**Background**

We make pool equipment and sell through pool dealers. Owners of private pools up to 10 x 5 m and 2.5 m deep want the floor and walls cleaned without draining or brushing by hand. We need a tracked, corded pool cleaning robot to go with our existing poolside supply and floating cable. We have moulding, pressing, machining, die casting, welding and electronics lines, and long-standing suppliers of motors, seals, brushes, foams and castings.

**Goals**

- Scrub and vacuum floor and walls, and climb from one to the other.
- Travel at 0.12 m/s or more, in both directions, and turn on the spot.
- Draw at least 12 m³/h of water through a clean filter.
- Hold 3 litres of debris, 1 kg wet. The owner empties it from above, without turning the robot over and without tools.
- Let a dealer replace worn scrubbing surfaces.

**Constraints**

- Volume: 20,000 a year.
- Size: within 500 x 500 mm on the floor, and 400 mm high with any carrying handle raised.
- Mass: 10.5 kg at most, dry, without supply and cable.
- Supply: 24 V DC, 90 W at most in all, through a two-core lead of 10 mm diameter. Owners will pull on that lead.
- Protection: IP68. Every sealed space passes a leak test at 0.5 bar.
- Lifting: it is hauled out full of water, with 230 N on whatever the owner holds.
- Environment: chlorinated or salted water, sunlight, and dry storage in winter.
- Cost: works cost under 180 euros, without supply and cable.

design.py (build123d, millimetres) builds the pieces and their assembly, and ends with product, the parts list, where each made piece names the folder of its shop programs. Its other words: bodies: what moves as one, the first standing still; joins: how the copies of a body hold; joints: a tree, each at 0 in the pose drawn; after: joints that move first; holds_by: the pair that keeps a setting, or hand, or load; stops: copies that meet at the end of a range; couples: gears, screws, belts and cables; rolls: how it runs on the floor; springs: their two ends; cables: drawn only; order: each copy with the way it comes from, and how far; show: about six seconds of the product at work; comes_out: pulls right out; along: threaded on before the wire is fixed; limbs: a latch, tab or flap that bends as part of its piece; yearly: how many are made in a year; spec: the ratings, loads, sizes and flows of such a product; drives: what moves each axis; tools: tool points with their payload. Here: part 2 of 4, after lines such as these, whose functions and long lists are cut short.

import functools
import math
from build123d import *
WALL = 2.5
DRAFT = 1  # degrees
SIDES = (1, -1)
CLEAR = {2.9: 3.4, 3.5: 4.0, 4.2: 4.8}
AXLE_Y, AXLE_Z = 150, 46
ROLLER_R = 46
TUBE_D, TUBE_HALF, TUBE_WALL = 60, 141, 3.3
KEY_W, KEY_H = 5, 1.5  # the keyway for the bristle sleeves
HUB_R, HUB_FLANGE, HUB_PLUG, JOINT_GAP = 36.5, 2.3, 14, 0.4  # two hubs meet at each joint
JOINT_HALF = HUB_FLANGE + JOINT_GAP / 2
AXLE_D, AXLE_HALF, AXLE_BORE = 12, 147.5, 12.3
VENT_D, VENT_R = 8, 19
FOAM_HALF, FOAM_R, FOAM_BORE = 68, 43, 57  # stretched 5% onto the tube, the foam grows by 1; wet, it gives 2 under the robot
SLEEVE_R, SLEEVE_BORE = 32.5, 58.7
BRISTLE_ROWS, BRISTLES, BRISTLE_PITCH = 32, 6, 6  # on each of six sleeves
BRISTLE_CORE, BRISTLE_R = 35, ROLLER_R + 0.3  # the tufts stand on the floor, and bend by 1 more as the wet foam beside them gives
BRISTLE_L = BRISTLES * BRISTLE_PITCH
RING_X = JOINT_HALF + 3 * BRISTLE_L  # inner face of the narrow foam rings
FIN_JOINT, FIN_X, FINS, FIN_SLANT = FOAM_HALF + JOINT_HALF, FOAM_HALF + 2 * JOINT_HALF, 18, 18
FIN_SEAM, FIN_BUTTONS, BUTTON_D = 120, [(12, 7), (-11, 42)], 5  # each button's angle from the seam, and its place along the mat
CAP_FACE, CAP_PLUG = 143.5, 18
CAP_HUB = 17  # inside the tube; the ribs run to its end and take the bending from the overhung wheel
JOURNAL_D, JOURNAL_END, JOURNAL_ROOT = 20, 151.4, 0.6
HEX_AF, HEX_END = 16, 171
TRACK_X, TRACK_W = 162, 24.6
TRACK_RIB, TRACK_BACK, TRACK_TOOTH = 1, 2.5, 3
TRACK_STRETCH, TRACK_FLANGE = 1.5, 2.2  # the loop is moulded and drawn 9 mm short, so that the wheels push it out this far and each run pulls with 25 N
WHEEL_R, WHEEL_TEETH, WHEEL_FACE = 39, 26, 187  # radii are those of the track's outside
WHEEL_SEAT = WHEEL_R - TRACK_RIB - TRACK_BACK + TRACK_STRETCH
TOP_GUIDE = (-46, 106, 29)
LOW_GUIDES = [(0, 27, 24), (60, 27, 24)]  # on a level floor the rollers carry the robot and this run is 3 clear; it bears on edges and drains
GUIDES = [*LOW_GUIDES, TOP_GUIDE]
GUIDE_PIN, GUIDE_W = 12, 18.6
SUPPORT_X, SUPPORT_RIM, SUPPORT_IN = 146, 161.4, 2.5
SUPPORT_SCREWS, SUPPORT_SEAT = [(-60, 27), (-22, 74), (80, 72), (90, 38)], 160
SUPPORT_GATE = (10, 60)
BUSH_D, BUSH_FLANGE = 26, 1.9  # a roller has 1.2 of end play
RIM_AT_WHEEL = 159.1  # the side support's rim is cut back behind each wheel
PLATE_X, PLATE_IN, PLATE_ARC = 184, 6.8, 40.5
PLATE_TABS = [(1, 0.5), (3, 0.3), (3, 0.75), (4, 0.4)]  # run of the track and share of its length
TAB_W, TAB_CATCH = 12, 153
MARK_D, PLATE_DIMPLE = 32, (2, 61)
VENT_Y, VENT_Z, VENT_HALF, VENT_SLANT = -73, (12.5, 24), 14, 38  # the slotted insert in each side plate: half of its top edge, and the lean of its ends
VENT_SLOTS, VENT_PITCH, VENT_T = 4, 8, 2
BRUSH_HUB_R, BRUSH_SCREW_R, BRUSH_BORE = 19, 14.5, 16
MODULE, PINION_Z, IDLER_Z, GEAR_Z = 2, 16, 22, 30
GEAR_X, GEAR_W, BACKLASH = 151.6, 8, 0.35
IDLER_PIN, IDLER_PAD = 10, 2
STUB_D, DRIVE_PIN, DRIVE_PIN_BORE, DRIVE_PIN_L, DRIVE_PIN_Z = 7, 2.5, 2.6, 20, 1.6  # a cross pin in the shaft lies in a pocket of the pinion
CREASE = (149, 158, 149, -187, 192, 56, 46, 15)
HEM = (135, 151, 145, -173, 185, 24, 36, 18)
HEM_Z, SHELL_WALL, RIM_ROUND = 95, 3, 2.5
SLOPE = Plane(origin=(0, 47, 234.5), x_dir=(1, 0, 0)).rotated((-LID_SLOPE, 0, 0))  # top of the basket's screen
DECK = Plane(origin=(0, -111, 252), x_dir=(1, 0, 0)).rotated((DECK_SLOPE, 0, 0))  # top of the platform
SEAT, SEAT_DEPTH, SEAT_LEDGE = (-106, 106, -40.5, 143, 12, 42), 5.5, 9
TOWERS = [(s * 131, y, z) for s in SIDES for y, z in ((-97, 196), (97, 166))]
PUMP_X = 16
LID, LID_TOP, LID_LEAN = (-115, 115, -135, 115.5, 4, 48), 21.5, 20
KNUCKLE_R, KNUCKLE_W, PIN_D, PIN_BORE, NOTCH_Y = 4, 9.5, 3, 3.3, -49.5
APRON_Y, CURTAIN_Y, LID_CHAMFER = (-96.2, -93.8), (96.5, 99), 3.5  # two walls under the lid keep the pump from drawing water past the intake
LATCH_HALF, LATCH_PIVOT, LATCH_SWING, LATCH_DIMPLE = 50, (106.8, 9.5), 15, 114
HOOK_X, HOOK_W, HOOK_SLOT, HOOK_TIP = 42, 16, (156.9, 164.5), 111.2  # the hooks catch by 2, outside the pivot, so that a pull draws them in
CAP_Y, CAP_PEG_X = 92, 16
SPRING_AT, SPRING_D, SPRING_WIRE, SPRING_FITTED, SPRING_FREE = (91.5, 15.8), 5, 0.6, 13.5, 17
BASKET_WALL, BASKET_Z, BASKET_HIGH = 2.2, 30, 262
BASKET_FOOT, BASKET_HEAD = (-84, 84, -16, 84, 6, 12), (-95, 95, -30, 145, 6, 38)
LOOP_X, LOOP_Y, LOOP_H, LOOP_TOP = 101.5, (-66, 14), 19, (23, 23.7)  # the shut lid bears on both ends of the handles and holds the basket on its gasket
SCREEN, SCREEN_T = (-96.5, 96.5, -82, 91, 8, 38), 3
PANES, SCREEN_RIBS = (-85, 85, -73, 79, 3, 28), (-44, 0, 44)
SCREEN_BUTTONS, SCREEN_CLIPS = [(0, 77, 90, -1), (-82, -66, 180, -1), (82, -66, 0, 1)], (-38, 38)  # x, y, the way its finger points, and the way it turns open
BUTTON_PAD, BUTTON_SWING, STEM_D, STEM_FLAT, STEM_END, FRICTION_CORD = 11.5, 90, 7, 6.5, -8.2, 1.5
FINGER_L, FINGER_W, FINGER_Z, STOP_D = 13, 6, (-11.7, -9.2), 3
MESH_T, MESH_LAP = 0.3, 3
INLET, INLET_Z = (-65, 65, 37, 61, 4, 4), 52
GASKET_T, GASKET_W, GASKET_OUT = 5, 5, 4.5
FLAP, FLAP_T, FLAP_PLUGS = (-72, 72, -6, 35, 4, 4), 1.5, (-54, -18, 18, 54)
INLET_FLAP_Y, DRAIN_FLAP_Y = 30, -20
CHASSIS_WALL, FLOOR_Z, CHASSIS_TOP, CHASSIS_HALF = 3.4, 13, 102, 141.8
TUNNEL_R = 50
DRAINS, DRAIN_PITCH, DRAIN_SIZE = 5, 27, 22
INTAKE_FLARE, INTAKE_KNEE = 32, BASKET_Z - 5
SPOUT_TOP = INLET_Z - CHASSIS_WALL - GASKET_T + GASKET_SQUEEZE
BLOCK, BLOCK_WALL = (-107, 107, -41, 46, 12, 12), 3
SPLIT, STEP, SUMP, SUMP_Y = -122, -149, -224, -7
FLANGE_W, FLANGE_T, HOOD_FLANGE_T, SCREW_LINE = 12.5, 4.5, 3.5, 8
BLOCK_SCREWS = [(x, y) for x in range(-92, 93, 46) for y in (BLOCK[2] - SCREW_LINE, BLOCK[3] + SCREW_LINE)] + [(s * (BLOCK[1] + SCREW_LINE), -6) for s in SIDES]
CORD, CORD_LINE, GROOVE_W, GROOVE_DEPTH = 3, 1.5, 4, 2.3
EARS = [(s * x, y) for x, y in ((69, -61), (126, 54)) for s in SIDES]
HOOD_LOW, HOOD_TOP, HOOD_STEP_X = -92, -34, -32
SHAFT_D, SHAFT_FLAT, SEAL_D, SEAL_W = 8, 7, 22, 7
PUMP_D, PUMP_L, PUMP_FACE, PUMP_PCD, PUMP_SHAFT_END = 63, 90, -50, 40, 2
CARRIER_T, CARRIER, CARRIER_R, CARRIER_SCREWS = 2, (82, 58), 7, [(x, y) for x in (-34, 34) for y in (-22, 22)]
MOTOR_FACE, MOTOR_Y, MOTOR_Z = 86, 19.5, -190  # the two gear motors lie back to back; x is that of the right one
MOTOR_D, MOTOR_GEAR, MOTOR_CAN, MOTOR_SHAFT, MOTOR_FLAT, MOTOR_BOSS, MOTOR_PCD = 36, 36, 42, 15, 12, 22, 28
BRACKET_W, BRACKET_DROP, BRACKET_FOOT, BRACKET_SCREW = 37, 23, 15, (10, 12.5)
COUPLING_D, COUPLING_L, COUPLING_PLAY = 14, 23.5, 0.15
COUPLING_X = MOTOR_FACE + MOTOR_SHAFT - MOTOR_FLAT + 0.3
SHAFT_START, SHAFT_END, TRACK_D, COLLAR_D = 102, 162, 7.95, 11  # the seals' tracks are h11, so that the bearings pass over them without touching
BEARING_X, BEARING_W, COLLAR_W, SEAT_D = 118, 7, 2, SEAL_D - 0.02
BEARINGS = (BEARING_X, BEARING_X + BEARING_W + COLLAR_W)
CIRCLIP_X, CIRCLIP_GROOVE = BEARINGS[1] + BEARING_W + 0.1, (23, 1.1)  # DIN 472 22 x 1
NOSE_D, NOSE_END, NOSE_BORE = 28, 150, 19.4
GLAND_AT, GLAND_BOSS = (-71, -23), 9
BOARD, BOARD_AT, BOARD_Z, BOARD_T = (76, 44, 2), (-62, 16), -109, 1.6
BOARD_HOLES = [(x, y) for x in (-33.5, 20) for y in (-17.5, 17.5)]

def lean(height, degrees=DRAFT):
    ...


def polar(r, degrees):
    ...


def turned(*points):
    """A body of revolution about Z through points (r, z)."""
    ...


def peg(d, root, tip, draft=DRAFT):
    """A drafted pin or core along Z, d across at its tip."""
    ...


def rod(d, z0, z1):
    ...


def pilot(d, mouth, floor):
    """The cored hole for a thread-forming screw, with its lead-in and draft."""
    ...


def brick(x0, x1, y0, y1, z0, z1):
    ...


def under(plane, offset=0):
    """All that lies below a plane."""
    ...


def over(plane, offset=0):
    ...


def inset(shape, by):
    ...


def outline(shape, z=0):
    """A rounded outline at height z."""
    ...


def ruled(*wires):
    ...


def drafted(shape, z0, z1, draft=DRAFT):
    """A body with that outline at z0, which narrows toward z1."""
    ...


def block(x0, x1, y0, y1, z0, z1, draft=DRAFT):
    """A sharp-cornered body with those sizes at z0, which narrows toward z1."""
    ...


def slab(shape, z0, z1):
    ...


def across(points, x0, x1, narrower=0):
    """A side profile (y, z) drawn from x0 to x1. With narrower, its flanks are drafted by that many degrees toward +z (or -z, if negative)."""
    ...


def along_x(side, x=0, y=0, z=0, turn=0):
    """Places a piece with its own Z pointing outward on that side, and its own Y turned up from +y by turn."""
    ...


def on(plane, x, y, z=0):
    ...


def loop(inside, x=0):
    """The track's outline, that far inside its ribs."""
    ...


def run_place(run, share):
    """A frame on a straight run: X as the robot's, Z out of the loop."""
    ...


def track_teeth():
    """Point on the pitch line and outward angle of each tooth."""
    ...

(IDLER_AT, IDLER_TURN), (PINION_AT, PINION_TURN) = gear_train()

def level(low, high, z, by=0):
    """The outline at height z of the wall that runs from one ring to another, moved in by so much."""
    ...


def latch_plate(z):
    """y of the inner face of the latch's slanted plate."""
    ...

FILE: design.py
def make_latch():
    # On the slope; the lip is lifted, and two hooks swing out from under the shell's rim.
    y, z = LATCH_PIVOT
    seat = SPRING_AT[0] + SPRING_FITTED
    plate = latch_plate
    with BuildPart() as latch:
        lip = (-LATCH_HALF, LATCH_HALF, 102.5, 127, 1, 8)
        add(drafted(lip, 18, 23, 0.1) & across([(101, 19.2), (131, 19.7), (131, 21.6), (101, 22.1)], -60, 60))
        add(across([(plate(20), 20), (plate(20) + 2.7, 20), (plate(2.9) + 2.7, 2.9), (plate(2.9), 2.9)], -LATCH_HALF, LATCH_HALF))
        add(across([(plate(14) + 2, 14), (118, 19.6), (plate(19.6) + 2, 19.6)], -2, 2) & Rot(-90, 0, 0) * block(-1, 1, -25, -10, 105, 120))
        add(Pos(0, LATCH_DIMPLE, 21.9) * Rot(-DRAFT, 0, 0) * turned((0, 0.5), (3.6, 0.5), (2.6, -0.2), (0, -0.2)), mode=Mode.SUBTRACT)
        heel = [(plate(-1.3) + 2.4, -1.3), (plate(-4.5) + 0.5, -4.5)]  # cut back, so that it leaves the shell's slot with the latch on its stop
        hook = [(plate(4), 4), (plate(4) + 2.7, 4), *heel, (plate(-4.5) - 1, -4.5), (HOOK_TIP, -2.8), (HOOK_TIP, -2.1), (plate(-1.3), -1.3)]
        add([across(hook, s * HOOK_X - HOOK_W / 2, s * HOOK_X + HOOK_W / 2) for s in SIDES])
        for side in SIDES:
            add(brick(side * (HOOK_X - HOOK_W / 2), side * (HOOK_X - HOOK_W / 2 - 2), 100, 125, 0, 9), mode=Mode.SUBTRACT)
            with BuildSketch(Plane.YZ.offset(side * (LATCH_HALF - 4))):
                with Locations((y, z)):
                    Circle(3.2)
                Polygon((y, z + 3.2), (plate(z + 3.4) + 1, z + 3.4), (plate(z - 3.4) + 1, z - 3.4), (y, z - 3.2), align=None)
            extrude(amount=4, both=True)
            add(Pos(side * (LATCH_HALF - 4), 0, z - 3.9) * Rot(90, 0, 0) * block(-3, 3, -1.3, 1.3, -plate(z - 3.9) - 1, 0.1 - CURTAIN_Y[1], 0.6))  # rests on the lid while that is open
            add(along_x(side, 0, y, z) * rod(PIN_D - 0.05, LATCH_HALF - 9, LATCH_HALF + 1), mode=Mode.SUBTRACT)
        with Locations(Pos(0, seat, SPRING_AT[1]) * Rot(90, 0, 0)):
            add(peg(SPRING_D + 1, -3.6, 0))
            add(peg(SPRING_D - 2 * SPRING_WIRE - 0.8, 0, 2, 8))
    return latch.part


def make_spring_cap():
    # Cemented on the lid behind the latch, where two pegs locate it; its leg seats the latch spring.
    with BuildPart() as cap:
        with BuildSketch(Plane.XY.offset(LID_TOP)):
            with Locations((0, CAP_Y)):
                SlotOverall(44, 12)
        extrude(amount=3)
        fillet(cap.edges().group_by(Axis.Z)[-1], 1.2)
        add(drafted((-8, 8, SPRING_AT[0] - WALL, SPRING_AT[0] + 0.1, 0.5, 0.5), LID_TOP, SPRING_AT[1] - 3.5))
        add(Pos(0, *SPRING_AT) * Rot(-90, 0, 0) * peg(SPRING_D - 2 * SPRING_WIRE - 0.8, -1, 3, 4))
        with Locations([(s * CAP_PEG_X, CAP_Y, LID_TOP) for s in SIDES]):
            add(turned((0, 0), (2, 0), (2, -2.6), (1.6, -3), (0, -3)))
    return cap.part


def make_latch_spring():
    with BuildPart() as spring:
        with BuildSketch():
            Circle(SPRING_D / 2)
            Circle(SPRING_D / 2 - SPRING_WIRE, mode=Mode.SUBTRACT)
        extrude(amount=SPRING_FITTED)
    return spring.part


# ================================================================ rollers
def roller_tube(start, buttons=0):
    """From start to the cap; z is measured from the robot's middle. buttons: 1 or -1 drills it for that side's fin mat; without, it has a keyway."""
    with BuildPart() as tube:
        with BuildSketch(Plane.XY.offset(start)):
            Circle(TUBE_D / 2)
            Circle(TUBE_D / 2 - TUBE_WALL, mode=Mode.SUBTRACT)
            if not buttons:
                with Locations((0, TUBE_D / 2)):
                    Rectangle(KEY_W, 2 * KEY_H, mode=Mode.SUBTRACT)
        extrude(amount=TUBE_HALF - start)
        if buttons:
            add([Pos(0, 0, FIN_X) * place * rod(BUTTON_D, -10, 0) for place in button_places(buttons)], mode=Mode.SUBTRACT)
    return tube.part


def button_places(side):
    """On the outside of that side's fin mat, with Z pointing out."""
    return [Rot(0, 0, 90 + side * (FIN_SEAM + angle - 90)) * along_x(1, SLEEVE_R, 0, z) for angle, z in FIN_BUTTONS]


def make_roller_tube():
    return roller_tube(JOINT_HALF)


def make_long_tube():
    return roller_tube(-FOAM_HALF, -1)


def make_short_tube():
    return roller_tube(FIN_X, 1)


def make_roller_axle():
    # It floats in the hubs and caps of both lengths of a roller, and keeps them in line
    with BuildPart() as axle:
        Cylinder(AXLE_D / 2, 2 * AXLE_HALF)
    return axle.part


def make_joint_hub():
    # Cemented into a tube's inner end; z = 0 on the face that meets the other hub
    plug, end, bore = TUBE_D / 2 - TUBE_WALL - 0.1, HUB_FLANGE + HUB_PLUG, AXLE_BORE / 2
    with BuildPart() as hub:
        add(turned((bore + 0.8, 0), (HUB_R, 0), (HUB_R, HUB_FLANGE), (plug, HUB_FLANGE), (plug - 0.2, end - 1), (plug - 0.7, end), (plug - 2.2, end), (plug - 2.5, HUB_FLANGE),
                   (bore + 2.6, HUB_FLANGE), (bore + 2.3, end), (bore + 0.15, end), (bore, 0.8)))
        with Locations(Rot(0, 0, FIN_SEAM + FIN_BUTTONS[0][0])):  # a slot for a fin mat's button
            add(drafted((20, 35, -BUTTON_D, BUTTON_D, 1, 1), end + 1, HUB_FLANGE, 0.6), mode=Mode.SUBTRACT)
        with PolarLocations(0, 4):
            add(Rot(0, 0, -90) * across([(bore + 1.5, 1), (plug - 1.5, 1), (plug - 1.5, end - 5), (bore + 1.5, end - 5)], -0.9, 0.9, 1))
    return hub.part


def hexagon(flats, z):
    return Wire.make_polygon([(*polar(flats / math.sqrt(3), a), z) for a in range(0, 360, 60)])


def make_roller_cap():
    # Cemented into a tube's outer end; z is measured from the robot's middle. The stub axle carries bush, gear and wheel.
    # Its rim is flush with the tube, so that bristle sleeves and foam slide off over it
    plug, start, mouth, tip = TUBE_D / 2 - TUBE_WALL - 0.1, TUBE_HALF - CAP_PLUG, TUBE_HALF - CAP_HUB, WHEEL_FACE - WALL
    rim = TUBE_D / 2 - 0.1
    with BuildPart() as cap:
        add(turned((plug - 2.2, start), (plug - 0.7, start), (plug - 0.2, start + 1), (plug, TUBE_HALF), (rim, TUBE_HALF), (rim, CAP_FACE), (JOURNAL_D / 2, CAP_FACE),
                   (JOURNAL_D / 2 - 0.08, JOURNAL_END), (0, JOURNAL_END), (0, TUBE_HALF), (plug - 2.5, TUBE_HALF)))
        fillet(cap.edges().filter_by(GeomType.CIRCLE).filter_by_position(Axis.Z, CAP_FACE - 0.1, CAP_FACE + 0.1).sort_by(SortBy.RADIUS)[0], JOURNAL_ROOT)
        add(ruled(hexagon(HEX_AF, JOURNAL_END), hexagon(HEX_AF - 0.4, HEX_END - 1), hexagon(HEX_AF - 2, HEX_END)))
        add(peg(9.6, HEX_END, tip))
        add(peg(AXLE_BORE + 4.6, TUBE_HALF, mouth))
        add(peg(9.6, TUBE_HALF - 1, HEX_END - 4), mode=Mode.SUBTRACT)
        add(turned((0, mouth), (AXLE_BORE / 2 + 1.2, mouth), (AXLE_BORE / 2 + 0.2, mouth + 2), (AXLE_BORE / 2, AXLE_HALF + 0.4), (0, AXLE_HALF + 0.4)), mode=Mode.SUBTRACT)
        add(pilot(4.2, tip, HEX_END - 1.5), mode=Mode.SUBTRACT)
        add(brick(-KEY_W / 2, KEY_W / 2, TUBE_D / 2 - KEY_H, TUBE_D / 2 + 1, TUBE_HALF - 1, CAP_FACE + 1), mode=Mode.SUBTRACT)  # lets the bristle sleeves' keys pass
        with PolarLocations(VENT_R, 4):  # the tube floods and drains through these
            add(rod(VENT_D, TUBE_HALF - 1, CAP_FACE + 1), mode=Mode.SUBTRACT)
        with PolarLocations(0, 4, 45):
            add(Rot(0, 0, -90) * across([(7.5, TUBE_HALF + 0.5), (plug - 1.5, TUBE_HALF + 0.5), (plug - 1.5, start + 4), (7.5, mouth + 0.2)], -0.9, 0.9, -1))
    return cap.part


def make_bush():
    # Water-lubricated; two lugs key it to the side support, and the roller's cap keeps it in
    bore, r, end = JOURNAL_D / 2 + 0.15, BUSH_D / 2 - 0.1, JOURNAL_END - 0.6 - SUPPORT_X
    with BuildPart() as bush:
        add(turned((bore + 0.6, -BUSH_FLANGE), (r + 2.5, -BUSH_FLANGE), (r + 2.5, 0), (r, 0), (r, end - 0.6), (r - 0.5, end), (bore, end), (bore, 0.6 - BUSH_FLANGE)))
        with PolarLocations(19.5, 2, 90):
            add([slab((-6, 4, -4, 4, 3.9, 3.9), -BUSH_FLANGE, 0), brick(-7, -2, -4, 4, -BUSH_FLANGE, 0), peg(3.6, 0, WALL, 0)])
    return bush.part


def sleeve_core(r, bore, length):
    with BuildPart() as core:
        with BuildSketch():
            Circle(r)
            Circle(bore / 2, mode=Mode.SUBTRACT)
        extrude(amount=length)
    return core.part


def bristle_row(shift):
    """A row of tufts along Z, each pointing to +X."""
    return [along_x(1, 0, 0, (k + shift) * BRISTLE_PITCH) * turned((0, BRISTLE_CORE - 1), (1.2, BRISTLE_CORE - 1), (1.5, BRISTLE_R), (0, BRISTLE_R)) for k in range(BRISTLES)]


def make_bristle_sleeve():
    # Nylon tufts in a hard core, three segments a side, bought ready tufted since the shop has no tufting machine
    rows = [bristle_row(0.3), bristle_row(0.7)]
    with BuildPart() as sleeve:
        add(sleeve_core(BRISTLE_CORE, TUBE_D + 0.3, BRISTLE_L))
        add(brick(0.15 - KEY_W / 2, KEY_W / 2 - 0.15, TUBE_D / 2 - KEY_H + 0.2, BRISTLE_CORE - 2, 0, BRISTLE_L))  # key
        add([Rot(0, 0, (k + 0.5) * 360 / BRISTLE_ROWS) * tuft for k in range(BRISTLE_ROWS) for tuft in rows[k % 2]], clean=False)
    return sleeve.part


@functools.cache
def make_fin_sleeve_right():
    # An open mat with a button in each end, which unwraps from the tube in place. It is moulded curled, as it sits
    length = TUBE_HALF - FIN_X
    span = length / 2 / math.cos(math.radians(FIN_SLANT)) - 1.2
    blade = lambda x, half: Wire.make_polygon([(x, -half, -span / 2), (x, half, -span / 2), (x, half, span / 2), (x, -half, span / 2)])
    fin = Rot(FIN_SLANT, 0, 0) * ruled(blade(SLEEVE_R - 1.5, 1.2), blade(ROLLER_R - 0.35, 0.5))
    with BuildPart() as sleeve:
        add(sleeve_core(SLEEVE_R, SLEEVE_BORE, length))
        for row in range(2):  # no fin crosses the seam
            add([Pos(0, 0, (row + 0.5) * length / 2) * Rot(0, 0, FIN_SEAM + (k + row / 2) * 360 / FINS) * fin for k in range(1, FINS - row)])
        add(Rot(0, 0, FIN_SEAM) * brick(0, ROLLER_R, -0.8, 0.8, -1, length + 1), mode=Mode.SUBTRACT)
        add([place * rod(BUTTON_D, -6, 1) for place in button_places(1)], mode=Mode.SUBTRACT)
    return sleeve.part


def make_fin_sleeve_left():
    return mirror(make_fin_sleeve_right(), Plane.YZ)


def make_foam_ring():
    return sleeve_core(ROLLER_R, FOAM_BORE, TUBE_HALF - RING_X)


def make_foam_sleeve():
    return sleeve_core(FOAM_R, FOAM_BORE, 2 * FOAM_HALF)


# ================================================================ tracks, wheels and side brushes
def make_track():
    half = TRACK_BACK / 2
    places = [Location((p.Y, p.Z), a - 90) for p, a in track_teeth()]
    with BuildPart() as track:
        with BuildSketch(Plane.YZ.offset(-TRACK_W / 2)):
            add(Plane.YZ.to_local_coords(Face(loop(TRACK_RIB), [loop(TRACK_RIB + TRACK_BACK)])))
            with Locations(places):
                Polygon((-3.3, half - 0.8), (3.3, half - 0.8), (3.1, half + TRACK_RIB - 0.1), (-3.1, half + TRACK_RIB - 0.1), align=None)
                Polygon((-1.1, -half - TRACK_TOOTH), (1.1, -half - TRACK_TOOTH), (2, 0.4 - half), (-2, 0.4 - half), align=None)
        extrude(amount=TRACK_W, dir=(1, 0, 0))
    return track.part


def make_wheel():
    # z is measured from the robot's middle
    r, start, web = WHEEL_SEAT, GEAR_X + GEAR_W + 0.5, WHEEL_FACE - WALL
    deep = TRACK_TOOTH + 0.3
    groove = lambda z, g: Wire.make_polygon([(r - deep - g, -1.45 - g, z), (r + 1, -2.7 - g, z), (r + 1, 2.7 + g, z), (r - deep - g, 1.45 + g, z)])
    with BuildPart() as wheel:
        add(turned((r - deep - 1.5, start), (r + TRACK_FLANGE, start), (r + TRACK_FLANGE, TRACK_X - 0.3), (r + 0.04, TRACK_X - 0.3), (r - 0.22, WHEEL_FACE), (0, WHEEL_FACE), (0, web), (r - deep - 1.8, web)))
        with PolarLocations(0, WHEEL_TEETH, 90):
            add(ruled(groove(TRACK_X - 0.3, 0), groove(WHEEL_FACE + 1, 0.25)), mode=Mode.SUBTRACT)
        add(ruled(hexagon(HEX_AF + 6, web), hexagon(HEX_AF + 5.5, start)))
        with PolarLocations(BRUSH_SCREW_R, 3, 0):
            add(peg(7, web, web - 10))
        add(ruled(hexagon(HEX_AF + 1.2, start - 0.1), hexagon(HEX_AF + 0.15, start + 0.6), hexagon(HEX_AF - 0.35, web)), mode=Mode.SUBTRACT)
        with PolarLocations(BRUSH_SCREW_R, 3, 0):
            add(pilot(3.5, WHEEL_FACE, web - 11), mode=Mode.SUBTRACT)
        add(rod(CLEAR[4.2], web - 1, WHEEL_FACE + 1), mode=Mode.SUBTRACT)
    return wheel.part


def guide_wheel(guide, stretch=0):
    # The track's teeth run on it
    r, bore, half = guide[2] - TRACK_RIB - TRACK_BACK - TRACK_TOOTH + stretch, GUIDE_PIN / 2 + 0.25, GUIDE_W / 2
    with BuildPart() as wheel:
        add(turned((bore, 0), (r, 0), (r - 0.1, half - 0.5), (r - 0.6, half), (r - 2, half), (r - 2.2, 1.2), (bore + 2.2, 1.2), (bore + 2, half), (bore + 0.5, half), (bore + 0.1, half - 0.5)))
        mirror(about=Plane.XY)
    return wheel.part


def make_top_guide():
    return guide_wheel(TOP_GUIDE, TRACK_STRETCH)


def make_low_guide():
    return guide_wheel(LOW_GUIDES[0])


def make_brush_hub():
    # The wheel's outer flange; its spigot centres the brush
    r = WHEEL_SEAT + TRACK_FLANGE
    with BuildPart() as hub:
        add(turned((5.5, 0), (r, 0), (r, 1.5), (r - 1, WALL), (BRUSH_BORE / 2 - 0.15, WALL), (BRUSH_BORE / 2 - 0.2, 2 * WALL - 0.5), (BRUSH_BORE / 2 - 0.7, 2 * WALL), (5.7, 2 * WALL)))
        with PolarLocations(BRUSH_SCREW_R, 3, 0):
            add(rod(CLEAR[3.5], -1, WALL + 1), mode=Mode.SUBTRACT)
    return hub.part


def make_tuft_ring():
    # Bought ready tufted, since the shop has no tufting machine
    bore, cup = BRUSH_BORE / 2, BRUSH_HUB_R
    with BuildPart() as ring:
        add(turned((bore, 0), (35, 0), (33.5, 3.5), (cup + 2.1, 3.5), (cup + 2, 7.5), (cup + 1.4, 8.5), (cup, 8.5), (cup - 0.2, WALL), (bore, WALL)))
        with PolarLocations(BRUSH_SCREW_R, 3, 0):
            add(rod(CLEAR[3.5], -1, WALL + 1), mode=Mode.SUBTRACT)
        for count, root, flare, length, tip in ((28, 30.2, 29, 19.5, 4.2), (22, 24.6, 19, 22, 4)):
            with PolarLocations(root, count), Locations(Pos(0, 0, 1.9) * Rot(0, flare, 0)):
                add(turned((0, 0), (2.7, 0), (tip, length), (0, length)), clean=False)
    return ring.part


# ================================================================ gears
def gear_teeth(teeth):
    """Involute spur teeth, with a tooth on +Y."""
    pitch, angle = MODULE * teeth / 2, math.radians(20)
    base, root, tip = pitch * math.cos(angle), pitch - 1.25 * MODULE, pitch + MODULE
    involute = lambda a: math.tan(a) - a
    half = lambda r: math.degrees((math.pi * MODULE / 2 - BACKLASH / 2) / (2 * pitch) + involute(angle) - involute(math.acos(min(base / r, 1))))
    start, edges = max(base, root + 0.7), []
    for k in range(teeth):
        at = lambda r, s, k=k: Vector(*polar(r, 90 + k * 360 / teeth + s * half(r)))
        edges += [Edge.make_line(at(root, -1), at(start, -1)), Edge.make_three_point_arc(at(start, -1), at(pitch, -1), at(tip, -1)), Edge.make_line(at(tip, -1), at(tip, 1)),
                  Edge.make_three_point_arc(at(tip, 1), at(pitch, 1), at(start, 1)), Edge.make_line(at(start, 1), at(root, 1)), Edge.make_line(at(root, 1), at(root, -1, k + 1))]
    face = Face(Wire(edges))
    return face.fillet_2d(0.3 * MODULE, face.vertices().sort_by_distance((0, 0, 0))[:2 * teeth])


def gear_blank(teeth, hub):
    """A gear with its web in the middle, between rim and hub."""
    rim = MODULE * (teeth / 2 - 1.25) - 2.6
    with BuildPart() as gear:
        extrude(gear_teeth(teeth), amount=GEAR_W, dir=(0, 0, 1))
        for face, floor in ((-1, 2.5), (GEAR_W + 1, GEAR_W - 2.5)):
            add(turned((hub - 0.1, face), (rim + 0.1, face), (rim, floor), (hub, floor)), mode=Mode.SUBTRACT)
    return gear.part


def make_roller_gear():
    with BuildPart() as gear:
        add(gear_blank(GEAR_Z, 11.8))
        add(ruled(hexagon(HEX_AF + 0.2, -0.1), hexagon(HEX_AF + 0.02, GEAR_W + 0.1)), mode=Mode.SUBTRACT)
    return gear.part


def make_idler_gear():
    with BuildPart() as gear:
        add(gear_blank(IDLER_Z, IDLER_PIN / 2 + 2.8))
        add(rod(IDLER_PIN + 0.5, -1, GEAR_W + 1), mode=Mode.SUBTRACT)
    return gear.part


def flatted(d, flat, z0, z1):
    """A shaft with its flat toward +Y."""
    return rod(d, z0, z1).cut(brick(-d, d, flat - d / 2, d, z0 - 1, z1 + 1))


def make_pinion():
    # The shaft's cross pin bears on the walls of its pocket with 10 MPa when the drive jams
    half, reach = DRIVE_PIN / 2 + 0.05, DRIVE_PIN_L / 2 + 0.3
    with BuildPart() as gear:
        add(gear_blank(PINION_Z, STUB_D / 2 + 2.5))
        add(block(-half - 2.5, half + 2.5, -reach - 1, reach + 1, 3, 0))
        add([rod(STUB_D + 0.1, -1, GEAR_W + 1), brick(-half, half, -reach, reach, -1, DRIVE_PIN_Z + half + 0.1)], mode=Mode.SUBTRACT)
    return gear.part


def make_coupling():
    # It floats on the flats of both shafts, so that the gear motor and the output shaft each keep their own bearings
    with BuildPart() as sleeve:
        add(rod(COUPLING_D, 0, COUPLING_L))
        add(flatted(SHAFT_D + COUPLING_PLAY, SHAFT_FLAT + COUPLING_PLAY, -1, COUPLING_L + 1), mode=Mode.SUBTRACT)
    return sleeve.part


# ================================================================ side supports and side plates
@functools.cache
def support_form(by=0):
    """The support at +x as one solid, open outward."""
    with BuildPart() as form:
        add(ruled(loop(SUPPORT_IN + 1.2 + by, SUPPORT_X + by), loop(SUPPORT_IN + 0.2 + by, SUPPORT_X + 1.2 + by), loop(SUPPORT_IN + by, SUPPORT_RIM + by)))
        for y, z in SUPPORT_SCREWS:  # cups over the chassis's bosses
            add(along_x(1, 0, y, z) * peg(9.2 + 2 * by, SUPPORT_X - 1, SUPPORT_SEAT - WALL + by), mode=Mode.SUBTRACT)
    return form.part


@functools.cache
def make_support_right():
    floor, tip = SUPPORT_X + WALL, PLATE_X - WALL
    with BuildPart() as side:
        add(support_form())
        add(support_form(WALL), mode=Mode.SUBTRACT)
        for y, z in SUPPORT_SCREWS:
            with Locations(along_x(1, 0, y, z)):
                add(peg(9.2 + 2 * WALL, floor - 0.5, SUPPORT_SEAT).cut(peg(9.2, SUPPORT_X - 1, SUPPORT_SEAT - WALL)))
                add(rod(CLEAR[4.2], floor, SUPPORT_SEAT + 1), mode=Mode.SUBTRACT)
        for end in SIDES:  # seats of the bushes
            with Locations(along_x(1, 0, end * AXLE_Y, AXLE_Z)):
                add(rod(2 * PLATE_ARC, SUPPORT_RIM + 1, RIM_AT_WHEEL), mode=Mode.SUBTRACT)
                add(peg(BUSH_D + 5, floor, JOURNAL_END - 0.6))
                add(rod(BUSH_D, SUPPORT_X - 1, JOURNAL_END), mode=Mode.SUBTRACT)
                with PolarLocations(19.5, 2, 90):
                    add(rod(3.8, SUPPORT_X - 1, floor + 1), mode=Mode.SUBTRACT)
        for y, z, _ in GUIDES:  # hollow pins of the guide wheels
            with Locations(along_x(1, 0, y, z)):
                add([peg(GUIDE_PIN + 3.4, floor, TRACK_X), peg(GUIDE_PIN - 0.2, TRACK_X, tip, 0.55)])
                add([peg(7, SUPPORT_X - 1, tip + 1, 0.55), peg(10, SUPPORT_X - 1, TRACK_X - 3)], mode=Mode.SUBTRACT)
        for run, share in PLATE_TABS:  # ledges that the side plate's tabs snap behind, each over a window
            with Locations(run_place(run, share) * along_x(1)):
                add(block(SUPPORT_IN + 1, PLATE_IN - 0.15, -TAB_W / 2, TAB_W / 2, TAB_CATCH, TAB_CATCH + 3, 10))
                add(block(SUPPORT_IN + WALL - 0.1, PLATE_IN + WALL, -TAB_W / 2 - 1, TAB_W / 2 + 1, SUPPORT_X - 1, TAB_CATCH), mode=Mode.SUBTRACT)
        add(along_x(1, 0, *SUPPORT_GATE) * peg(4.4, SUPPORT_X + 0.5, CHASSIS_HALF + 0.1))  # the sprue is cut off level with the fence
        with Locations(along_x(1, 0, *IDLER_AT)):
            add(turned((0, floor), (26, floor), (13, floor + IDLER_PAD), (0, floor + IDLER_PAD)))  # spreads the pin's moment, 1.5 N m in a jam
            add([peg(IDLER_PIN + 5, floor, GEAR_X - 0.2), peg(IDLER_PIN, floor, GEAR_X + GEAR_W + 0.3, 0.55)])
            add([pilot(4.2, GEAR_X + GEAR_W + 0.3, SUPPORT_X), peg(7.5, SUPPORT_X - 1, floor)], mode=Mode.SUBTRACT)
        with Locations(along_x(1, 0, *PINION_AT)):  # this seat takes the motor block's nose, and so places the pinion against the idler
            seat, half = NOSE_D / 2 + 0.15, NOSE_D / 2 + 4
            add(peg(2 * (seat + WALL), floor, GEAR_X - 0.8))
            add(turned((0, SUPPORT_X), (seat + 0.7, SUPPORT_X), (seat, SUPPORT_X + 1), (seat, GEAR_X), (0, GEAR_X)), mode=Mode.SUBTRACT)
            fence = (PINION_AT[1] - HEM_Z + WALL + 0.5, half, -half, half, 1, 3)  # shuts the chassis's slot against the pump's suction
            add(drafted(fence, SUPPORT_X, CHASSIS_HALF + 0.1).cut(drafted(inset(fence, 1.7), CHASSIS_HALF, SUPPORT_X + 1)))
    return side.part


def make_support_left():
    return mirror(make_support_right(), Plane.YZ)


@functools.cache
def plate_form(by=0):
    """The side plate at +x as one solid, open inward."""
    return ruled(loop(PLATE_IN + by, SUPPORT_RIM + 0.3 - by), loop(PLATE_IN + 0.45 + by, PLATE_X - 1.5 - 0.6 * by), loop(PLATE_IN + 1.9 + 0.4 * by, PLATE_X - by))


def guide_room(r, grow=0):
    """A guide wheel runs through the side plate's wall here."""
    return peg(2 * (r - 3.9 + grow), SUPPORT_RIM - 1, PLATE_X - WALL + grow, 0.8)


def vent_corners(grow, low=VENT_Z[0]):
    """The side vent's outline (y, z) about its middle, down to that height."""
    top = VENT_Z[1] + grow
    half = lambda z: VENT_HALF + grow / math.cos(math.radians(VENT_SLANT)) + (VENT_Z[1] - z) * math.tan(math.radians(VENT_SLANT))
    return [(half(low), low), (half(top), top), (-half(top), top), (-half(low), low)]


def vent_notch():
    return ruled(*(Wire.make_polygon([(x, VENT_Y + y, z) for y, z in vent_corners(grow, 0)]) for x, grow in ((SUPPORT_RIM - 0.7, -0.3), (PLATE_X + 1, 0.15))))


def make_side_vent():
    # It drains the room behind the side plate, and is cemented behind that plate's notch by its face, z = 0
    with BuildPart() as vent:
        with BuildSketch():
            Polygon(*vent_corners(3, VENT_Z[0] + 3), align=None)
            Polygon(*vent_corners(-0.6), align=None)
            with Locations((0, sum(VENT_Z) / 2)), GridLocations(VENT_PITCH, 0, VENT_SLOTS, 1):
                SlotOverall(7.5, 3, rotation=90, mode=Mode.SUBTRACT)
        extrude(amount=-VENT_T)
    return vent.part

@functools.cache
def make_side_plate_right():
    edge = SUPPORT_RIM + 0.3
    with BuildPart() as plate:
        add(plate_form())
        add(plate_form(WALL), mode=Mode.SUBTRACT)
        for end in SIDES:
            add(along_x(1, 0, end * AXLE_Y, AXLE_Z) * peg(2 * PLATE_ARC, PLATE_X + 1, edge - 1, 0.6), mode=Mode.SUBTRACT)
            add(brick(edge - 1, PLATE_X + 1, end * (AXLE_Y - 14), end * 220, 0, 120), mode=Mode.SUBTRACT)
        add(vent_notch(), mode=Mode.SUBTRACT)
        for y, z, r in GUIDES:
            with Locations(along_x(1, 0, y, z)):
                add(guide_room(r), mode=Mode.SUBTRACT)
                add(turned((1.7, PLATE_X - WALL), (3.4, PLATE_X - WALL), (3.3, PLATE_X - 8), (2.9, PLATE_X - 8.5), (1.85, PLATE_X - 8.5)))  # peg in the wheel's pin
                mark = min(MARK_D / 2, r - PLATE_IN - 2.4)
                add(turned((0, PLATE_X + 0.1), (mark, PLATE_X + 0.1), (mark - 2.2, PLATE_X - 0.9), (0, PLATE_X - 0.9)), mode=Mode.SUBTRACT)
        add(along_x(1, PLATE_X, *PLATE_DIMPLE) * turned((2, 0.1), (3.8, 0.1), (3.3, -0.5), (2.4, -0.5)), mode=Mode.SUBTRACT)
        barb, back = -SUPPORT_IN - WALL - 0.25, -PLATE_IN - WALL + 0.1
        tab = [(edge + 1, back + 0.1), (edge + 1, 0.02 - PLATE_IN), (TAB_CATCH - 0.1, 0.12 - PLATE_IN), (TAB_CATCH - 0.1, barb), (TAB_CATCH - 1, barb), (SUPPORT_X + 3.2, -PLATE_IN - 0.4), (SUPPORT_X + 3.2, back + 0.3)]
        for run, share in PLATE_TABS:
            with Locations(run_place(run, share)):
                add(ruled(*(Wire.make_polygon([(x, s * TAB_W / 2, n) for x, n in tab]) for s in SIDES)))
    return plate.part


def make_side_plate_left():
    return mirror(make_side_plate_right(), Plane.YZ)


# ================================================================ chassis
def ear_place(x, y):
    """The middle of one of the motor block's ears, in the robot's frame."""
    return on(DECK, x, y, SPLIT - FLANGE_T / 2)


@functools.cache
def chassis_form(by=0):
    """The tub as one solid, open at the top, with every face moved in by so much."""
    gap, r = SHELL_WALL + 0.55, TUNNEL_R + by
    with BuildPart() as form:
        add(ruled(Pos(0, 0, FLOOR_Z + by - HEM_Z) * level(HEM, CREASE, HEM_Z, gap + 1 + by), Pos(0, 0, CHASSIS_TOP + by - HEM_Z) * level(HEM, CREASE, HEM_Z, gap - 0.15 + by)))
        add(across([(-200, 0), (200, 0), (200, 120), (-200, 120)], by - CHASSIS_HALF, CHASSIS_HALF - by, -0.6), mode=Mode.INTERSECT)
        with BuildSketch(Plane.YZ):
            for end in SIDES:
                with Locations((end * AXLE_Y, AXLE_Z)):
                    Circle(r)
                    Polygon((-end * r, 0), (-end * (r + 0.8), -AXLE_Z), (end * 80, -AXLE_Z), (end * 80, r), (0, r), align=None)
        extrude(amount=160, both=True, mode=Mode.SUBTRACT)
    return form.part


def tower(x, y, top, by=0):
    """A screw well from the underside, and with by, its wall."""
    square = lambda half, z: outline((x - half, x + half, y - half, y + half, 3 + by, 3 + by), z)
    return ruled(square(5.3 + by + lean(top, 0.9), 0), square(5.3 + by, top - WALL + by))


def post_core(x, y, top, by=0):
    return Pos(x, y) * peg(9 + 2 * by, 0, top - 16 + by, 1.2)


def intake(by=0):
    """The flared mouth and its spout, and with by, their wall, which is as thick on the two shallow ramps."""
    x0, x1, y0, y1, r, _ = inset(INLET, -by)
    flare, knee = INTAKE_FLARE + 1.6 * by, INTAKE_KNEE + 0.7 * by
    return ruled(outline((x0 - flare, x1 + flare, y0 - 5, y1 + 5, r + 4, r + 4), FLOOR_Z - 1), outline((x0 - 1, x1 + 1, y0 - 1, y1 + 1, r, r), knee), outline((x0, x1, y0, y1, r, r), SPOUT_TOP + 2 * (not by)))


def block_posts():
    return [(p.X, p.Y, p.Z - 1.6) for p in (ear_place(*ear) for ear in EARS)]


def cored_posts():
    """The two tall posts, which are hollow from below; the others stand on the roller's tunnel."""
    return [post for post in block_posts() if post[1] > TUNNEL_R - AXLE_Y]


def make_chassis():
    middle = chassis_form(CHASSIS_WALL / 2)
    with BuildPart() as chassis:
        add(chassis_form())
        add(chassis_form(CHASSIS_WALL), mode=Mode.SUBTRACT)
        room = middle.fuse(over(Plane.XY, CHASSIS_TOP))
        add([tower(*t, WALL) & room for t in TOWERS])
        add(intake(WALL) & middle)
        add([post_core(*post, WALL) & room for post in cored_posts()])
        add([Pos(x, y) * peg(8.6, top - 15 if (x, y, top) in cored_posts() else 0, top, 0.7) & room for x, y, top in block_posts()])
        add([Pos(x, y) * pilot(4.2, top, top - 20) for x, y, top in block_posts()], mode=Mode.SUBTRACT)
        add([intake(), *(tower(*t) for t in TOWERS), *(post_core(*post) for post in cored_posts())], mode=Mode.SUBTRACT)
        add([Pos(x, y) * rod(CLEAR[4.2], top - 5, top + 1) for x, y, top in TOWERS], mode=Mode.SUBTRACT)
        with BuildSketch(Plane.XY.offset(FLOOR_Z - 1)):
            with Locations((0, DRAIN_FLAP_Y + 7 + DRAIN_SIZE / 2)), GridLocations(DRAIN_PITCH, 0, DRAINS, 1):
                RectangleRounded(DRAIN_SIZE, DRAIN_SIZE, 3)
            with Locations([(x, DRAIN_FLAP_Y) for x in FLAP_PLUGS]):
                Circle(2.1)
        extrude(amount=CHASSIS_WALL + 2, mode=Mode.SUBTRACT)
        for side in SIDES:
            add(along_x(side, 0, 0, HEM_Z - WALL / 2 - 0.2) * block(-WALL / 2, WALL / 2, -88, 110, CHASSIS_HALF - 1.8, SUPPORT_X, 0.6))  # shuts the gap behind the side support
            for y, z in SUPPORT_SCREWS:
                with Locations(along_x(side, 0, y, z)):
                    add(peg(8.9, CHASSIS_HALF - 2, SUPPORT_SEAT - WALL))
                    add(pilot(4.2, SUPPORT_SEAT - WALL, CHASSIS_HALF), mode=Mode.SUBTRACT)
            (y, z), half = PINION_AT, NOSE_D / 2 + 0.6  # the motor block's nose drops into a slot
            add(across([(y - half, z - half), (y + half, z - half), (y + half + 0.6, CHASSIS_TOP + 1), (y - half - 0.6, CHASSIS_TOP + 1)], side * (SUPPORT_X + 1), side * (CHASSIS_HALF - 8)), mode=Mode.SUBTRACT)
    return chassis.part


def make_inlet_gasket():
    # Soft closed-cell foam, stuck on the intake's spout; it stays squeezed when the basket has risen by the play of lid and latch
    with BuildPart() as gasket:
        add(slab(inset(INLET, -GASKET_OUT), 0, GASKET_T))
        add(slab(inset(INLET, GASKET_W - GASKET_OUT), -1, GASKET_T + 1), mode=Mode.SUBTRACT)
    return gasket.part


def make_flap():
    # One shuts the basket's inlet, the other the drain; its plugs are pulled through holes
    with BuildPart() as flap:
        add(slab(FLAP, 0, FLAP_T))
        with Locations([(x, 0) for x in FLAP_PLUGS]):
            add(turned((0, 0), (2, 0), (2, -CHASSIS_WALL), (2.6, -CHASSIS_WALL), (2.6, -CHASSIS_WALL - 0.6), (1.2, -CHASSIS_WALL - 3), (0, -CHASSIS_WALL - 3)))
    return flap.part


# ================================================================ basket
def chimney(by=0):
    x0, x1, y0, y1 = FLAP[:4]
    return drafted(inset((x0 - 2, x1 + 2, INLET_FLAP_Y + y0 - 1, INLET_FLAP_Y + y1 + 2, 4, 4), by - WALL), BASKET_Z - 1, INLET_Z - CHASSIS_WALL * by / WALL, 2)


@functools.cache
def basket_form(by=0):
    with BuildPart() as form:
        add(ruled(outline(inset(BASKET_FOOT, by), BASKET_Z), outline(inset(BASKET_HEAD, by), BASKET_HIGH)))
        add(under(Plane.XY, BASKET_Z + by), mode=Mode.SUBTRACT)
        add(chimney(WALL * (1 - by / BASKET_WALL)), mode=Mode.SUBTRACT)
    return form.part


def basket_wall(name):
    """The inner face of a wall: X across it, Y up along it from the basket's foot, Z into the basket."""
    foot, head = inset(BASKET_FOOT, BASKET_WALL), inset(BASKET_HEAD, BASKET_WALL)
    index, way = {"left": (0, (0, 1, 0)), "right": (1, (0, -1, 0)), "rear": (2, (-1, 0, 0)), "front": (3, (1, 0, 0))}[name]
    a, b = (Vector(shape[index], 0, z) if index < 2 else Vector(0, shape[index], z) for shape, z in ((foot, BASKET_Z), (head, BASKET_HIGH)))
    return Plane(origin=a, x_dir=way, z_dir=Vector(way).cross(b - a))


WINDOWS = {"side": [(-4, 16), (70, 16), (86, 160), (-13, 184)], "rear": [(-72, 14), (72, 14), (78, 200), (-78, 200)], "front": [(-62, 32), (62, 32), (52, 164), (-52, 164)]}


def window_face(name, margin=0):
    with BuildSketch() as window:
        Polygon(*WINDOWS[name], align=None)
        if margin:
            offset(amount=margin)
    return window.sketch


def panes(name):
    with BuildSketch() as window:
        add(window_face(name))
        with Locations((35 if name == "side" else 0, 100)):
            Rectangle(5, 300, mode=Mode.SUBTRACT)
            with GridLocations(0, 56, 1, 2):
                Rectangle(300, 5, mode=Mode.SUBTRACT)
        fillet(window.vertices(), 3)
    return window.sketch


def loop_feet():
    return [on(SLOPE, 0, y, -SCREEN_T - 1) for y in LOOP_Y]


def loop_opening():
    a, b = loop_feet()
    return [(a.Y + 9, a.Z - 2), (b.Y - 9, b.Z + 2), (b.Y - 9, b.Z + LOOP_H), (a.Y + 9, a.Z + LOOP_H - 4.2)]


def mesh_places():
    """Each wall's mesh, which lies flush in the wall's inner face."""
    sunk = Pos(0, 0, -MESH_T)
    return [("side", basket_wall("left").location * sunk), ("side", basket_wall("right").location * Rot(0, 180, 0)), ("rear", basket_wall("rear").location * sunk), ("front", basket_wall("front").location * sunk)]


def button_place(button, turn=0):
    """On the screen's top, with X along a turn button's finger."""
    x, y, angle, way = button
    return Pos(x, y) * Rot(0, 0, angle + way * turn)


def finger_slot(button, grow=0, reach=FINGER_L + 1):
    """The slot in the basket's wall that a turn button's finger swings into; that in the front wall runs level, as its slide does."""
    x, y, _, way = button
    near, far = FINGER_W / 2 + 0.5 + grow, FINGER_L - 2 + grow
    if x:
        return SLOPE.location * button_place(button) * brick(0, reach, -way * near, way * far, FINGER_Z[0] - 0.4 - grow, FINGER_Z[1] + 0.1 + grow)
    top, low = on(SLOPE, 0, y + 8.4, FINGER_Z[1] + 0.1), on(SLOPE, 0, y + FINGER_L, FINGER_Z[0] - 0.4)
    return brick(-near, far, top.Y - 8, top.Y - 8 + reach, low.Z - grow, top.Z + grow)


def make_basket():
    with BuildPart() as basket:
        add(basket_form().cut(over(SLOPE, -SCREEN_T)))
        add(drafted(inset(SEAT, 0.2), 262, 195, 0.6).cut(over(SLOPE, -SCREEN_T), under(SLOPE, -SEAT_DEPTH)))
        add(basket_form(BASKET_WALL), mode=Mode.SUBTRACT)
        add(slab(INLET, BASKET_Z, INLET_Z + 1), mode=Mode.SUBTRACT)
        add([Pos(x, INLET_FLAP_Y) * rod(4.2, INLET_Z - 4, INLET_Z + 1) for x in FLAP_PLUGS], mode=Mode.SUBTRACT)
        for name, wall, way in (("side", "left", (-1, 0, 0)), ("rear", "rear", (0, -1, 0)), ("front", "front", (0, 1, 0))):
            holes = [Solid.extrude(face, Vector(way) * 5) for face in (basket_wall(wall).offset(0.5) * panes(name)).faces()]
            add(holes + [hole.mirror(Plane.YZ) for hole in holes if name == "side"], mode=Mode.SUBTRACT)
        add([place * mesh(name) for name, place in mesh_places()], mode=Mode.SUBTRACT)
        add([finger_slot(button) for button in SCREEN_BUTTONS], mode=Mode.SUBTRACT)
        a, b = loop_feet()
        with BuildSketch(Plane.YZ) as loops:  # the two handles
            Polygon((a.Y, a.Z), (b.Y, b.Z), (b.Y - 0.6, b.Z + LOOP_TOP[1]), (a.Y + 0.6, a.Z + LOOP_TOP[0]), align=None)
            fillet([v for v in loops.vertices() if abs(v.X - a.Y - 0.6) < 0.01 or abs(v.X - b.Y + 0.6) < 0.01], 5)
            Polygon(*loop_opening(), align=None, mode=Mode.SUBTRACT)
        bow = extrude(amount=LOOP_X + 4, both=True, mode=Mode.PRIVATE)
        for side in SIDES:
            add(bow & (SLOPE.location * across([(-120, -6), (60, -6), (60, 30), (-120, 30)], side * LOOP_X - 2.3, side * LOOP_X + 2.3, 1)))
    return basket.part


def mesh(name):
    with BuildPart() as sheet:
        extrude(window_face(name, MESH_LAP), amount=MESH_T, dir=(0, 0, 1))
    return sheet.part


def make_side_mesh():
    return mesh("side")


def make_rear_mesh():
    return mesh("rear")


def make_front_mesh():
    return mesh("front")


def make_screen_mesh():
    with BuildPart() as sheet:
        with BuildSketch():
            add(Face(outline(inset(PANES, -MESH_LAP))))
            for x, y, _, _ in SCREEN_BUTTONS:  # notches round the turn buttons
                with Locations((x + math.copysign(10, x) * bool(x), y + math.copysign(10, y))):
                    RectangleRounded(18 + 20 * bool(x), 38, 8.9, mode=Mode.SUBTRACT)
        extrude(amount=MESH_T)
    return sheet.part


def screen_tab_x():
    wall = basket_wall("right")
    return wall.origin.X + (SLOPE.origin.Z - 16 - BASKET_Z) * wall.y_dir.X / wall.y_dir.Z


def make_screen():
    # On the slope
    x, stop = screen_tab_x(), (FINGER_W + STOP_D) / 2
    with BuildPart() as screen:
        add(slab(SCREEN, -SCREEN_T, 0))
        with BuildSketch(Plane.XY.offset(1)):
            add(Face(outline(PANES)))
            with Locations([(rib, 0) for rib in SCREEN_RIBS]):
                Rectangle(4, 200, mode=Mode.SUBTRACT)
            Rectangle(200, 6, mode=Mode.SUBTRACT)
            with Locations([button[:2] for button in SCREEN_BUTTONS]):
                Circle(BUTTON_PAD, mode=Mode.SUBTRACT)
        extrude(amount=-SCREEN_T - 2, mode=Mode.SUBTRACT)
        add(Pos(0, 0, -SCREEN_T) * make_screen_mesh(), mode=Mode.SUBTRACT)
        for button in SCREEN_BUTTONS:  # a seat for the friction ring, and a stop at each end of the finger's swing
            with Locations(button_place(button)):
                add([rod(STEM_D + 0.3, -SCREEN_T - 1, 1), rod(STEM_D + 2.5 * FRICTION_CORD, -0.8 * FRICTION_CORD, 1)], mode=Mode.SUBTRACT)
                add([Pos(u, v * button[3]) * peg(STOP_D - 0.1, -SCREEN_T + 0.5, FINGER_Z[0] + 0.5, 0.6) for u, v in ((FINGER_W, -stop), (-stop, FINGER_W))])
        with Locations([(clip, PANES[3] + 4.5) for clip in SCREEN_CLIPS]):  # finger grips
            add(drafted((-12, 12, -3, 3, 2, 2), 0, 1.6, 10))
        with PolarLocations(0, 2):  # two lugs centre it in the basket
            add(Rot(0, 0, -90) * across([(x - 2, 0.1 - SCREEN_T), (x + 0.2, 0.1 - SCREEN_T), (x - 0.4, -SCREEN_T - 6), (x - 1.8, -SCREEN_T - 6)], -10, 10, -1))
    return screen.part


def make_turn_button():
    # On the screen's top; the flat of its stem turns the finger
    with BuildPart() as button:
        add([peg(11.6, 0.05, 1.6, 10), drafted((-5.4, 5.4, -1.2, 1.2, 1, 1), 1, 3.6, 3), peg(5, 1, 3.7, 3)])
        add(rod(STEM_D, STEM_END, 0.5))
        add(brick(-5, 5, STEM_FLAT - STEM_D / 2, 5, STEM_END - 1, -SCREEN_T - 0.1), mode=Mode.SUBTRACT)
        add(pilot(2.9, STEM_END, 1), mode=Mode.SUBTRACT)
    return button.part


def make_button_finger():
    # It swings into a slot under the basket's flange
    low, top = FINGER_Z
    with BuildPart() as finger:
        with BuildSketch(Plane.XY.offset(low)):
            with Locations(((FINGER_L - FINGER_W / 2) / 2, 0)):
                SlotOverall(FINGER_L + FINGER_W / 2, FINGER_W)
        extrude(amount=top - low)
        add(peg(STEM_D + 3.4, low, -SCREEN_T - 0.05))
        add([flatted(STEM_D + 0.1, STEM_FLAT + 0.1, STEM_END, 0), rod(CLEAR[2.9], low - 1, 0)], mode=Mode.SUBTRACT)
    return finger.part


# ================================================================ motor block, on the deck's frame
@functools.cache
def housing_form(by=0):
    """The lower housing as one solid, with every face but the top moved in by so much."""
    with BuildPart() as form:
        add(drafted(inset(BLOCK, by - lean(by)), SPLIT + by, SUMP + by))
        add(across([(-80, STEP + by), (SUMP_Y + by, STEP + by), (SUMP_Y + by + lean(SUMP - 1 - STEP), SUMP - 1), (-80, SUMP - 1)], -120, 120), mode=Mode.SUBTRACT)
    return form.part


def flange(z0, z1):
    return drafted(inset(BLOCK, -FLANGE_W), z0, z1)


def motor_axis(side, x=0):
    """Z points out along that side's output shaft, from x, and Y up."""
    return along_x(side, x, MOTOR_Y, MOTOR_Z, 90)


def bracket_screws():
    return [(side * (MOTOR_FACE + BRACKET_SCREW[0]), MOTOR_Y + s * BRACKET_SCREW[1]) for side in SIDES for s in SIDES]


def ear_frame(x, y):
    """Level in the robot, seen from the deck."""
    return DECK.location.inverse() * Pos(ear_place(x, y))


def nose_core():
    return turned((0, BLOCK[1] - 5), (NOSE_BORE / 2 - 0.2, BLOCK[1] - 5), (NOSE_BORE / 2, BEARING_X), (SEAL_D / 2 - 0.55, BEARING_X), (SEAL_D / 2 - 0.25, NOSE_END - 1.6), (SEAL_D / 2 + 0.4, NOSE_END), (0, NOSE_END))


def moulded_housing():
    foot = MOTOR_Z - BRACKET_DROP
    with BuildPart() as housing:
        add([housing_form(), flange(SPLIT, SPLIT - FLANGE_T)])
        add([motor_axis(side) * peg(NOSE_D, BLOCK[1] - 3, NOSE_END, 0.55) for side in SIDES])
        add(housing_form(BLOCK_WALL), mode=Mode.SUBTRACT)
        with BuildSketch(Plane.XY.offset(SPLIT)):
            add(Face(outline(inset(BLOCK, -CORD_LINE - GROOVE_W / 2)), [outline(inset(BLOCK, GROOVE_W / 2 - CORD_LINE))]))
        extrude(amount=-GROOVE_DEPTH, mode=Mode.SUBTRACT)
        with Locations(BLOCK_SCREWS):
            add(peg(7, SPLIT - 1, SPLIT - 14))
            add(pilot(3.5, SPLIT, SPLIT - 15), mode=Mode.SUBTRACT)
        for x, y in EARS:  # level in the robot, on the chassis's posts
            reach = (-7.5, 7.5, -7.5, 10, 7, 1) if y < 0 else (-7.5, 16, -16, 7.5, 7, 7) if x < 0 else (-16, 7.5, -16, 7.5, 7, 7)
            add((ear_frame(x, y) * slab(reach, -1.6, 1.6)).cut(slab(inset(BLOCK, 1 - FLANGE_W), SPLIT - 10, SPLIT + 10), slab(inset(BLOCK, -0.3 - FLANGE_W), SPLIT, SPLIT + 10)))
            add(Pos(x, y) * rod(5.2, SPLIT - 10, SPLIT + 5), mode=Mode.SUBTRACT)
        with Locations(bracket_screws()):
            add(peg(7.5, SUMP + 1, foot) & housing_form(1))
            add(pilot(3.5, foot, foot - 8.2), mode=Mode.SUBTRACT)
        add([motor_axis(side) * nose_core() for side in SIDES], mode=Mode.SUBTRACT)
    return housing.part


def make_housing():
    with BuildPart() as housing:
        add(moulded_housing())
        with Locations([motor_axis(side) for side in SIDES]):  # each nose is bored N7 for two 608 bearings, their circlip and two 8 x 22 seals
            add([rod(SEAT_D, BEARING_X, NOSE_END), rod(CIRCLIP_GROOVE[0], CIRCLIP_X, CIRCLIP_X + CIRCLIP_GROOVE[1])], mode=Mode.SUBTRACT)
    return housing.part


@functools.cache
def hood_form(by=0):
    """The upper housing as one solid: low over the board, high over the pump motor."""
    wall = inset(BLOCK, BLOCK_WALL - 0.7 + by)
    with BuildPart() as form:
        add(drafted(wall, SPLIT - 3 - by, HOOD_TOP - by, 0.8))
        add(Rot(0, 0, -90) * across([(-130, HOOD_LOW - by), (HOOD_STEP_X + by, HOOD_LOW - by), (HOOD_STEP_X + by + 1, HOOD_TOP + 1), (-130, HOOD_TOP + 1)], -80, 80), mode=Mode.SUBTRACT)
    return form.part


def board_holes():
    return [(BOARD_AT[0] + x, BOARD_AT[1] + y) for x, y in BOARD_HOLES]


def make_hood():
    plate, seals = PUMP_FACE + CARRIER_T, PUMP_FACE + 4.5 + 2 * SEAL_W
    with BuildPart() as hood:
        add([hood_form(), flange(SPLIT, SPLIT + HOOD_FLANGE_T)])
        add(brick(-150, 150, -100, 100, SPLIT - 5, SPLIT).cut(drafted(inset(BLOCK, BLOCK_WALL + 0.25), SPLIT + 1, SPLIT - 6)), mode=Mode.SUBTRACT)
        add(hood_form(BLOCK_WALL), mode=Mode.SUBTRACT)
        with Locations(BLOCK_SCREWS):
            add(rod(CLEAR[3.5], SPLIT - 1, SPLIT + HOOD_FLANGE_T + 1), mode=Mode.SUBTRACT)
        with Locations((PUMP_X, 0)):
            add([peg(SEAL_D + 5.6, HOOD_TOP - 1, plate), peg(SEAL_D + 5.6, HOOD_TOP - 1, seals + WALL)])
            add(turned((0, plate), (SEAL_D / 2 + 0.4, plate), (SEAL_D / 2 - 0.03, plate + 1), (SEAL_D / 2 - 0.03, seals), (4.8, seals), (4.8, seals + 5), (0, seals + 5)), mode=Mode.SUBTRACT)
            with Locations(CARRIER_SCREWS):
                add(peg(7, HOOD_TOP - 1, plate))
                add(pilot(3.5, plate, HOOD_TOP - 2.4), mode=Mode.SUBTRACT)
        with Locations(board_holes()):
            add(peg(5.6, HOOD_LOW - 1, BOARD_Z))
            add(pilot(2.9, BOARD_Z, HOOD_LOW - BLOCK_WALL), mode=Mode.SUBTRACT)
        with Locations(GLAND_AT):  # tapped M16 x 1.5 for the gland
            add(peg(22, HOOD_LOW - 1, HOOD_LOW - GLAND_BOSS))
            add(rod(16, HOOD_LOW - GLAND_BOSS - 1, HOOD_LOW + 1), mode=Mode.SUBTRACT)
    return hood.part


def make_housing_ring():
    # O-ring, as it lies in its groove
    path = outline(inset(BLOCK, -CORD_LINE))
    with BuildPart() as ring:
        with BuildSketch(Plane(origin=path @ 0, z_dir=path % 0)):
            Circle(CORD / 2)
        sweep(path=path)
    return ring.part


def make_pump_carrier():
    with BuildPart() as carrier:
        with BuildSketch():
            RectangleRounded(*CARRIER, CARRIER_R)
            Circle(SEAL_D / 2 + 0.05, mode=Mode.SUBTRACT)
            with PolarLocations(PUMP_PCD / 2, 4, 45):
                Circle(4.5 / 2, mode=Mode.SUBTRACT)
            with Locations(CARRIER_SCREWS):
                Circle(CLEAR[3.5] / 2, mode=Mode.SUBTRACT)
        extrude(amount=CARRIER_T)
    return carrier.part


def make_motor_bracket():
    # The motor's face lies on z = 0; the foot runs along +z at -Y
    t, half = CARRIER_T, BRACKET_W / 2
    with BuildPart() as bracket:
        with BuildSketch(Plane.YZ) as side:
            Polygon((half, 0), (half, t), (t - BRACKET_DROP, t), (t - BRACKET_DROP, BRACKET_FOOT), (-BRACKET_DROP, BRACKET_FOOT), (-BRACKET_DROP, 0), align=None)
            for corner, radius in (((t - BRACKET_DROP, t), t), ((-BRACKET_DROP, 0), 2 * t)):
                fillet(side.vertices().sort_by_distance(corner)[0], radius)
        extrude(amount=half, both=True)
        fillet(bracket.edges().filter_by(Axis.Z).group_by(Axis.Y)[-1] + bracket.edges().filter_by(Axis.Y).group_by(Axis.Z)[-1], 2)
        with BuildSketch():
            Circle(MOTOR_BOSS / 2 + 0.1)
            for angle in (45, 135):
                RectangleRounded(MOTOR_PCD + 3.2, 3.4, 1.2, rotation=angle)
        extrude(amount=t, mode=Mode.SUBTRACT)
        with BuildSketch(Plane.XZ.offset(BRACKET_DROP)):
            with Locations([(s * BRACKET_SCREW[1], BRACKET_SCREW[0]) for s in SIDES]):
                Circle(CLEAR[3.5] / 2)
        extrude(amount=-t, mode=Mode.SUBTRACT)
    return bracket.part


FLAT_END, PIN_X, CLIP_X, CLIP_GROOVE = COUPLING_X + COUPLING_L + 0.4, GEAR_X + DRIVE_PIN_Z, GEAR_X + GEAR_W + 0.2, (5, 0.9)


def make_output_shaft():
    # z is measured from the robot's middle. Pin hole and groove lie on a thinner stub, clear of the seals' lips, which a cone leads onto their track
    r, seat, stub, collar, groove = TRACK_D / 2, SHAFT_D / 2, STUB_D / 2, BEARING_X + BEARING_W, CLIP_GROOVE[0] / 2
    with BuildPart() as shaft:
        add(turned((0, SHAFT_START), (r - 0.6, SHAFT_START), (r, SHAFT_START + 0.6), (r, BEARING_X), (seat, BEARING_X), (seat, collar), (COLLAR_D / 2, collar), (COLLAR_D / 2, BEARINGS[1]), (seat, BEARINGS[1]),
                   (seat, CIRCLIP_X), (r, CIRCLIP_X), (r, NOSE_END), (stub, GEAR_X - 0.2), (stub, CLIP_X), (groove, CLIP_X), (groove, CLIP_X + CLIP_GROOVE[1]), (stub, CLIP_X + CLIP_GROOVE[1]),
                   (stub, SHAFT_END - 0.4), (stub - 0.4, SHAFT_END), (0, SHAFT_END)))
        add(brick(-5, 5, SHAFT_FLAT - seat, 5, SHAFT_START - 1, FLAT_END), mode=Mode.SUBTRACT)
        add(Pos(0, 0, PIN_X) * Rot(-90, 0, 0) * rod(DRIVE_PIN_BORE, -seat, seat), mode=Mode.SUBTRACT)
    return shaft.part
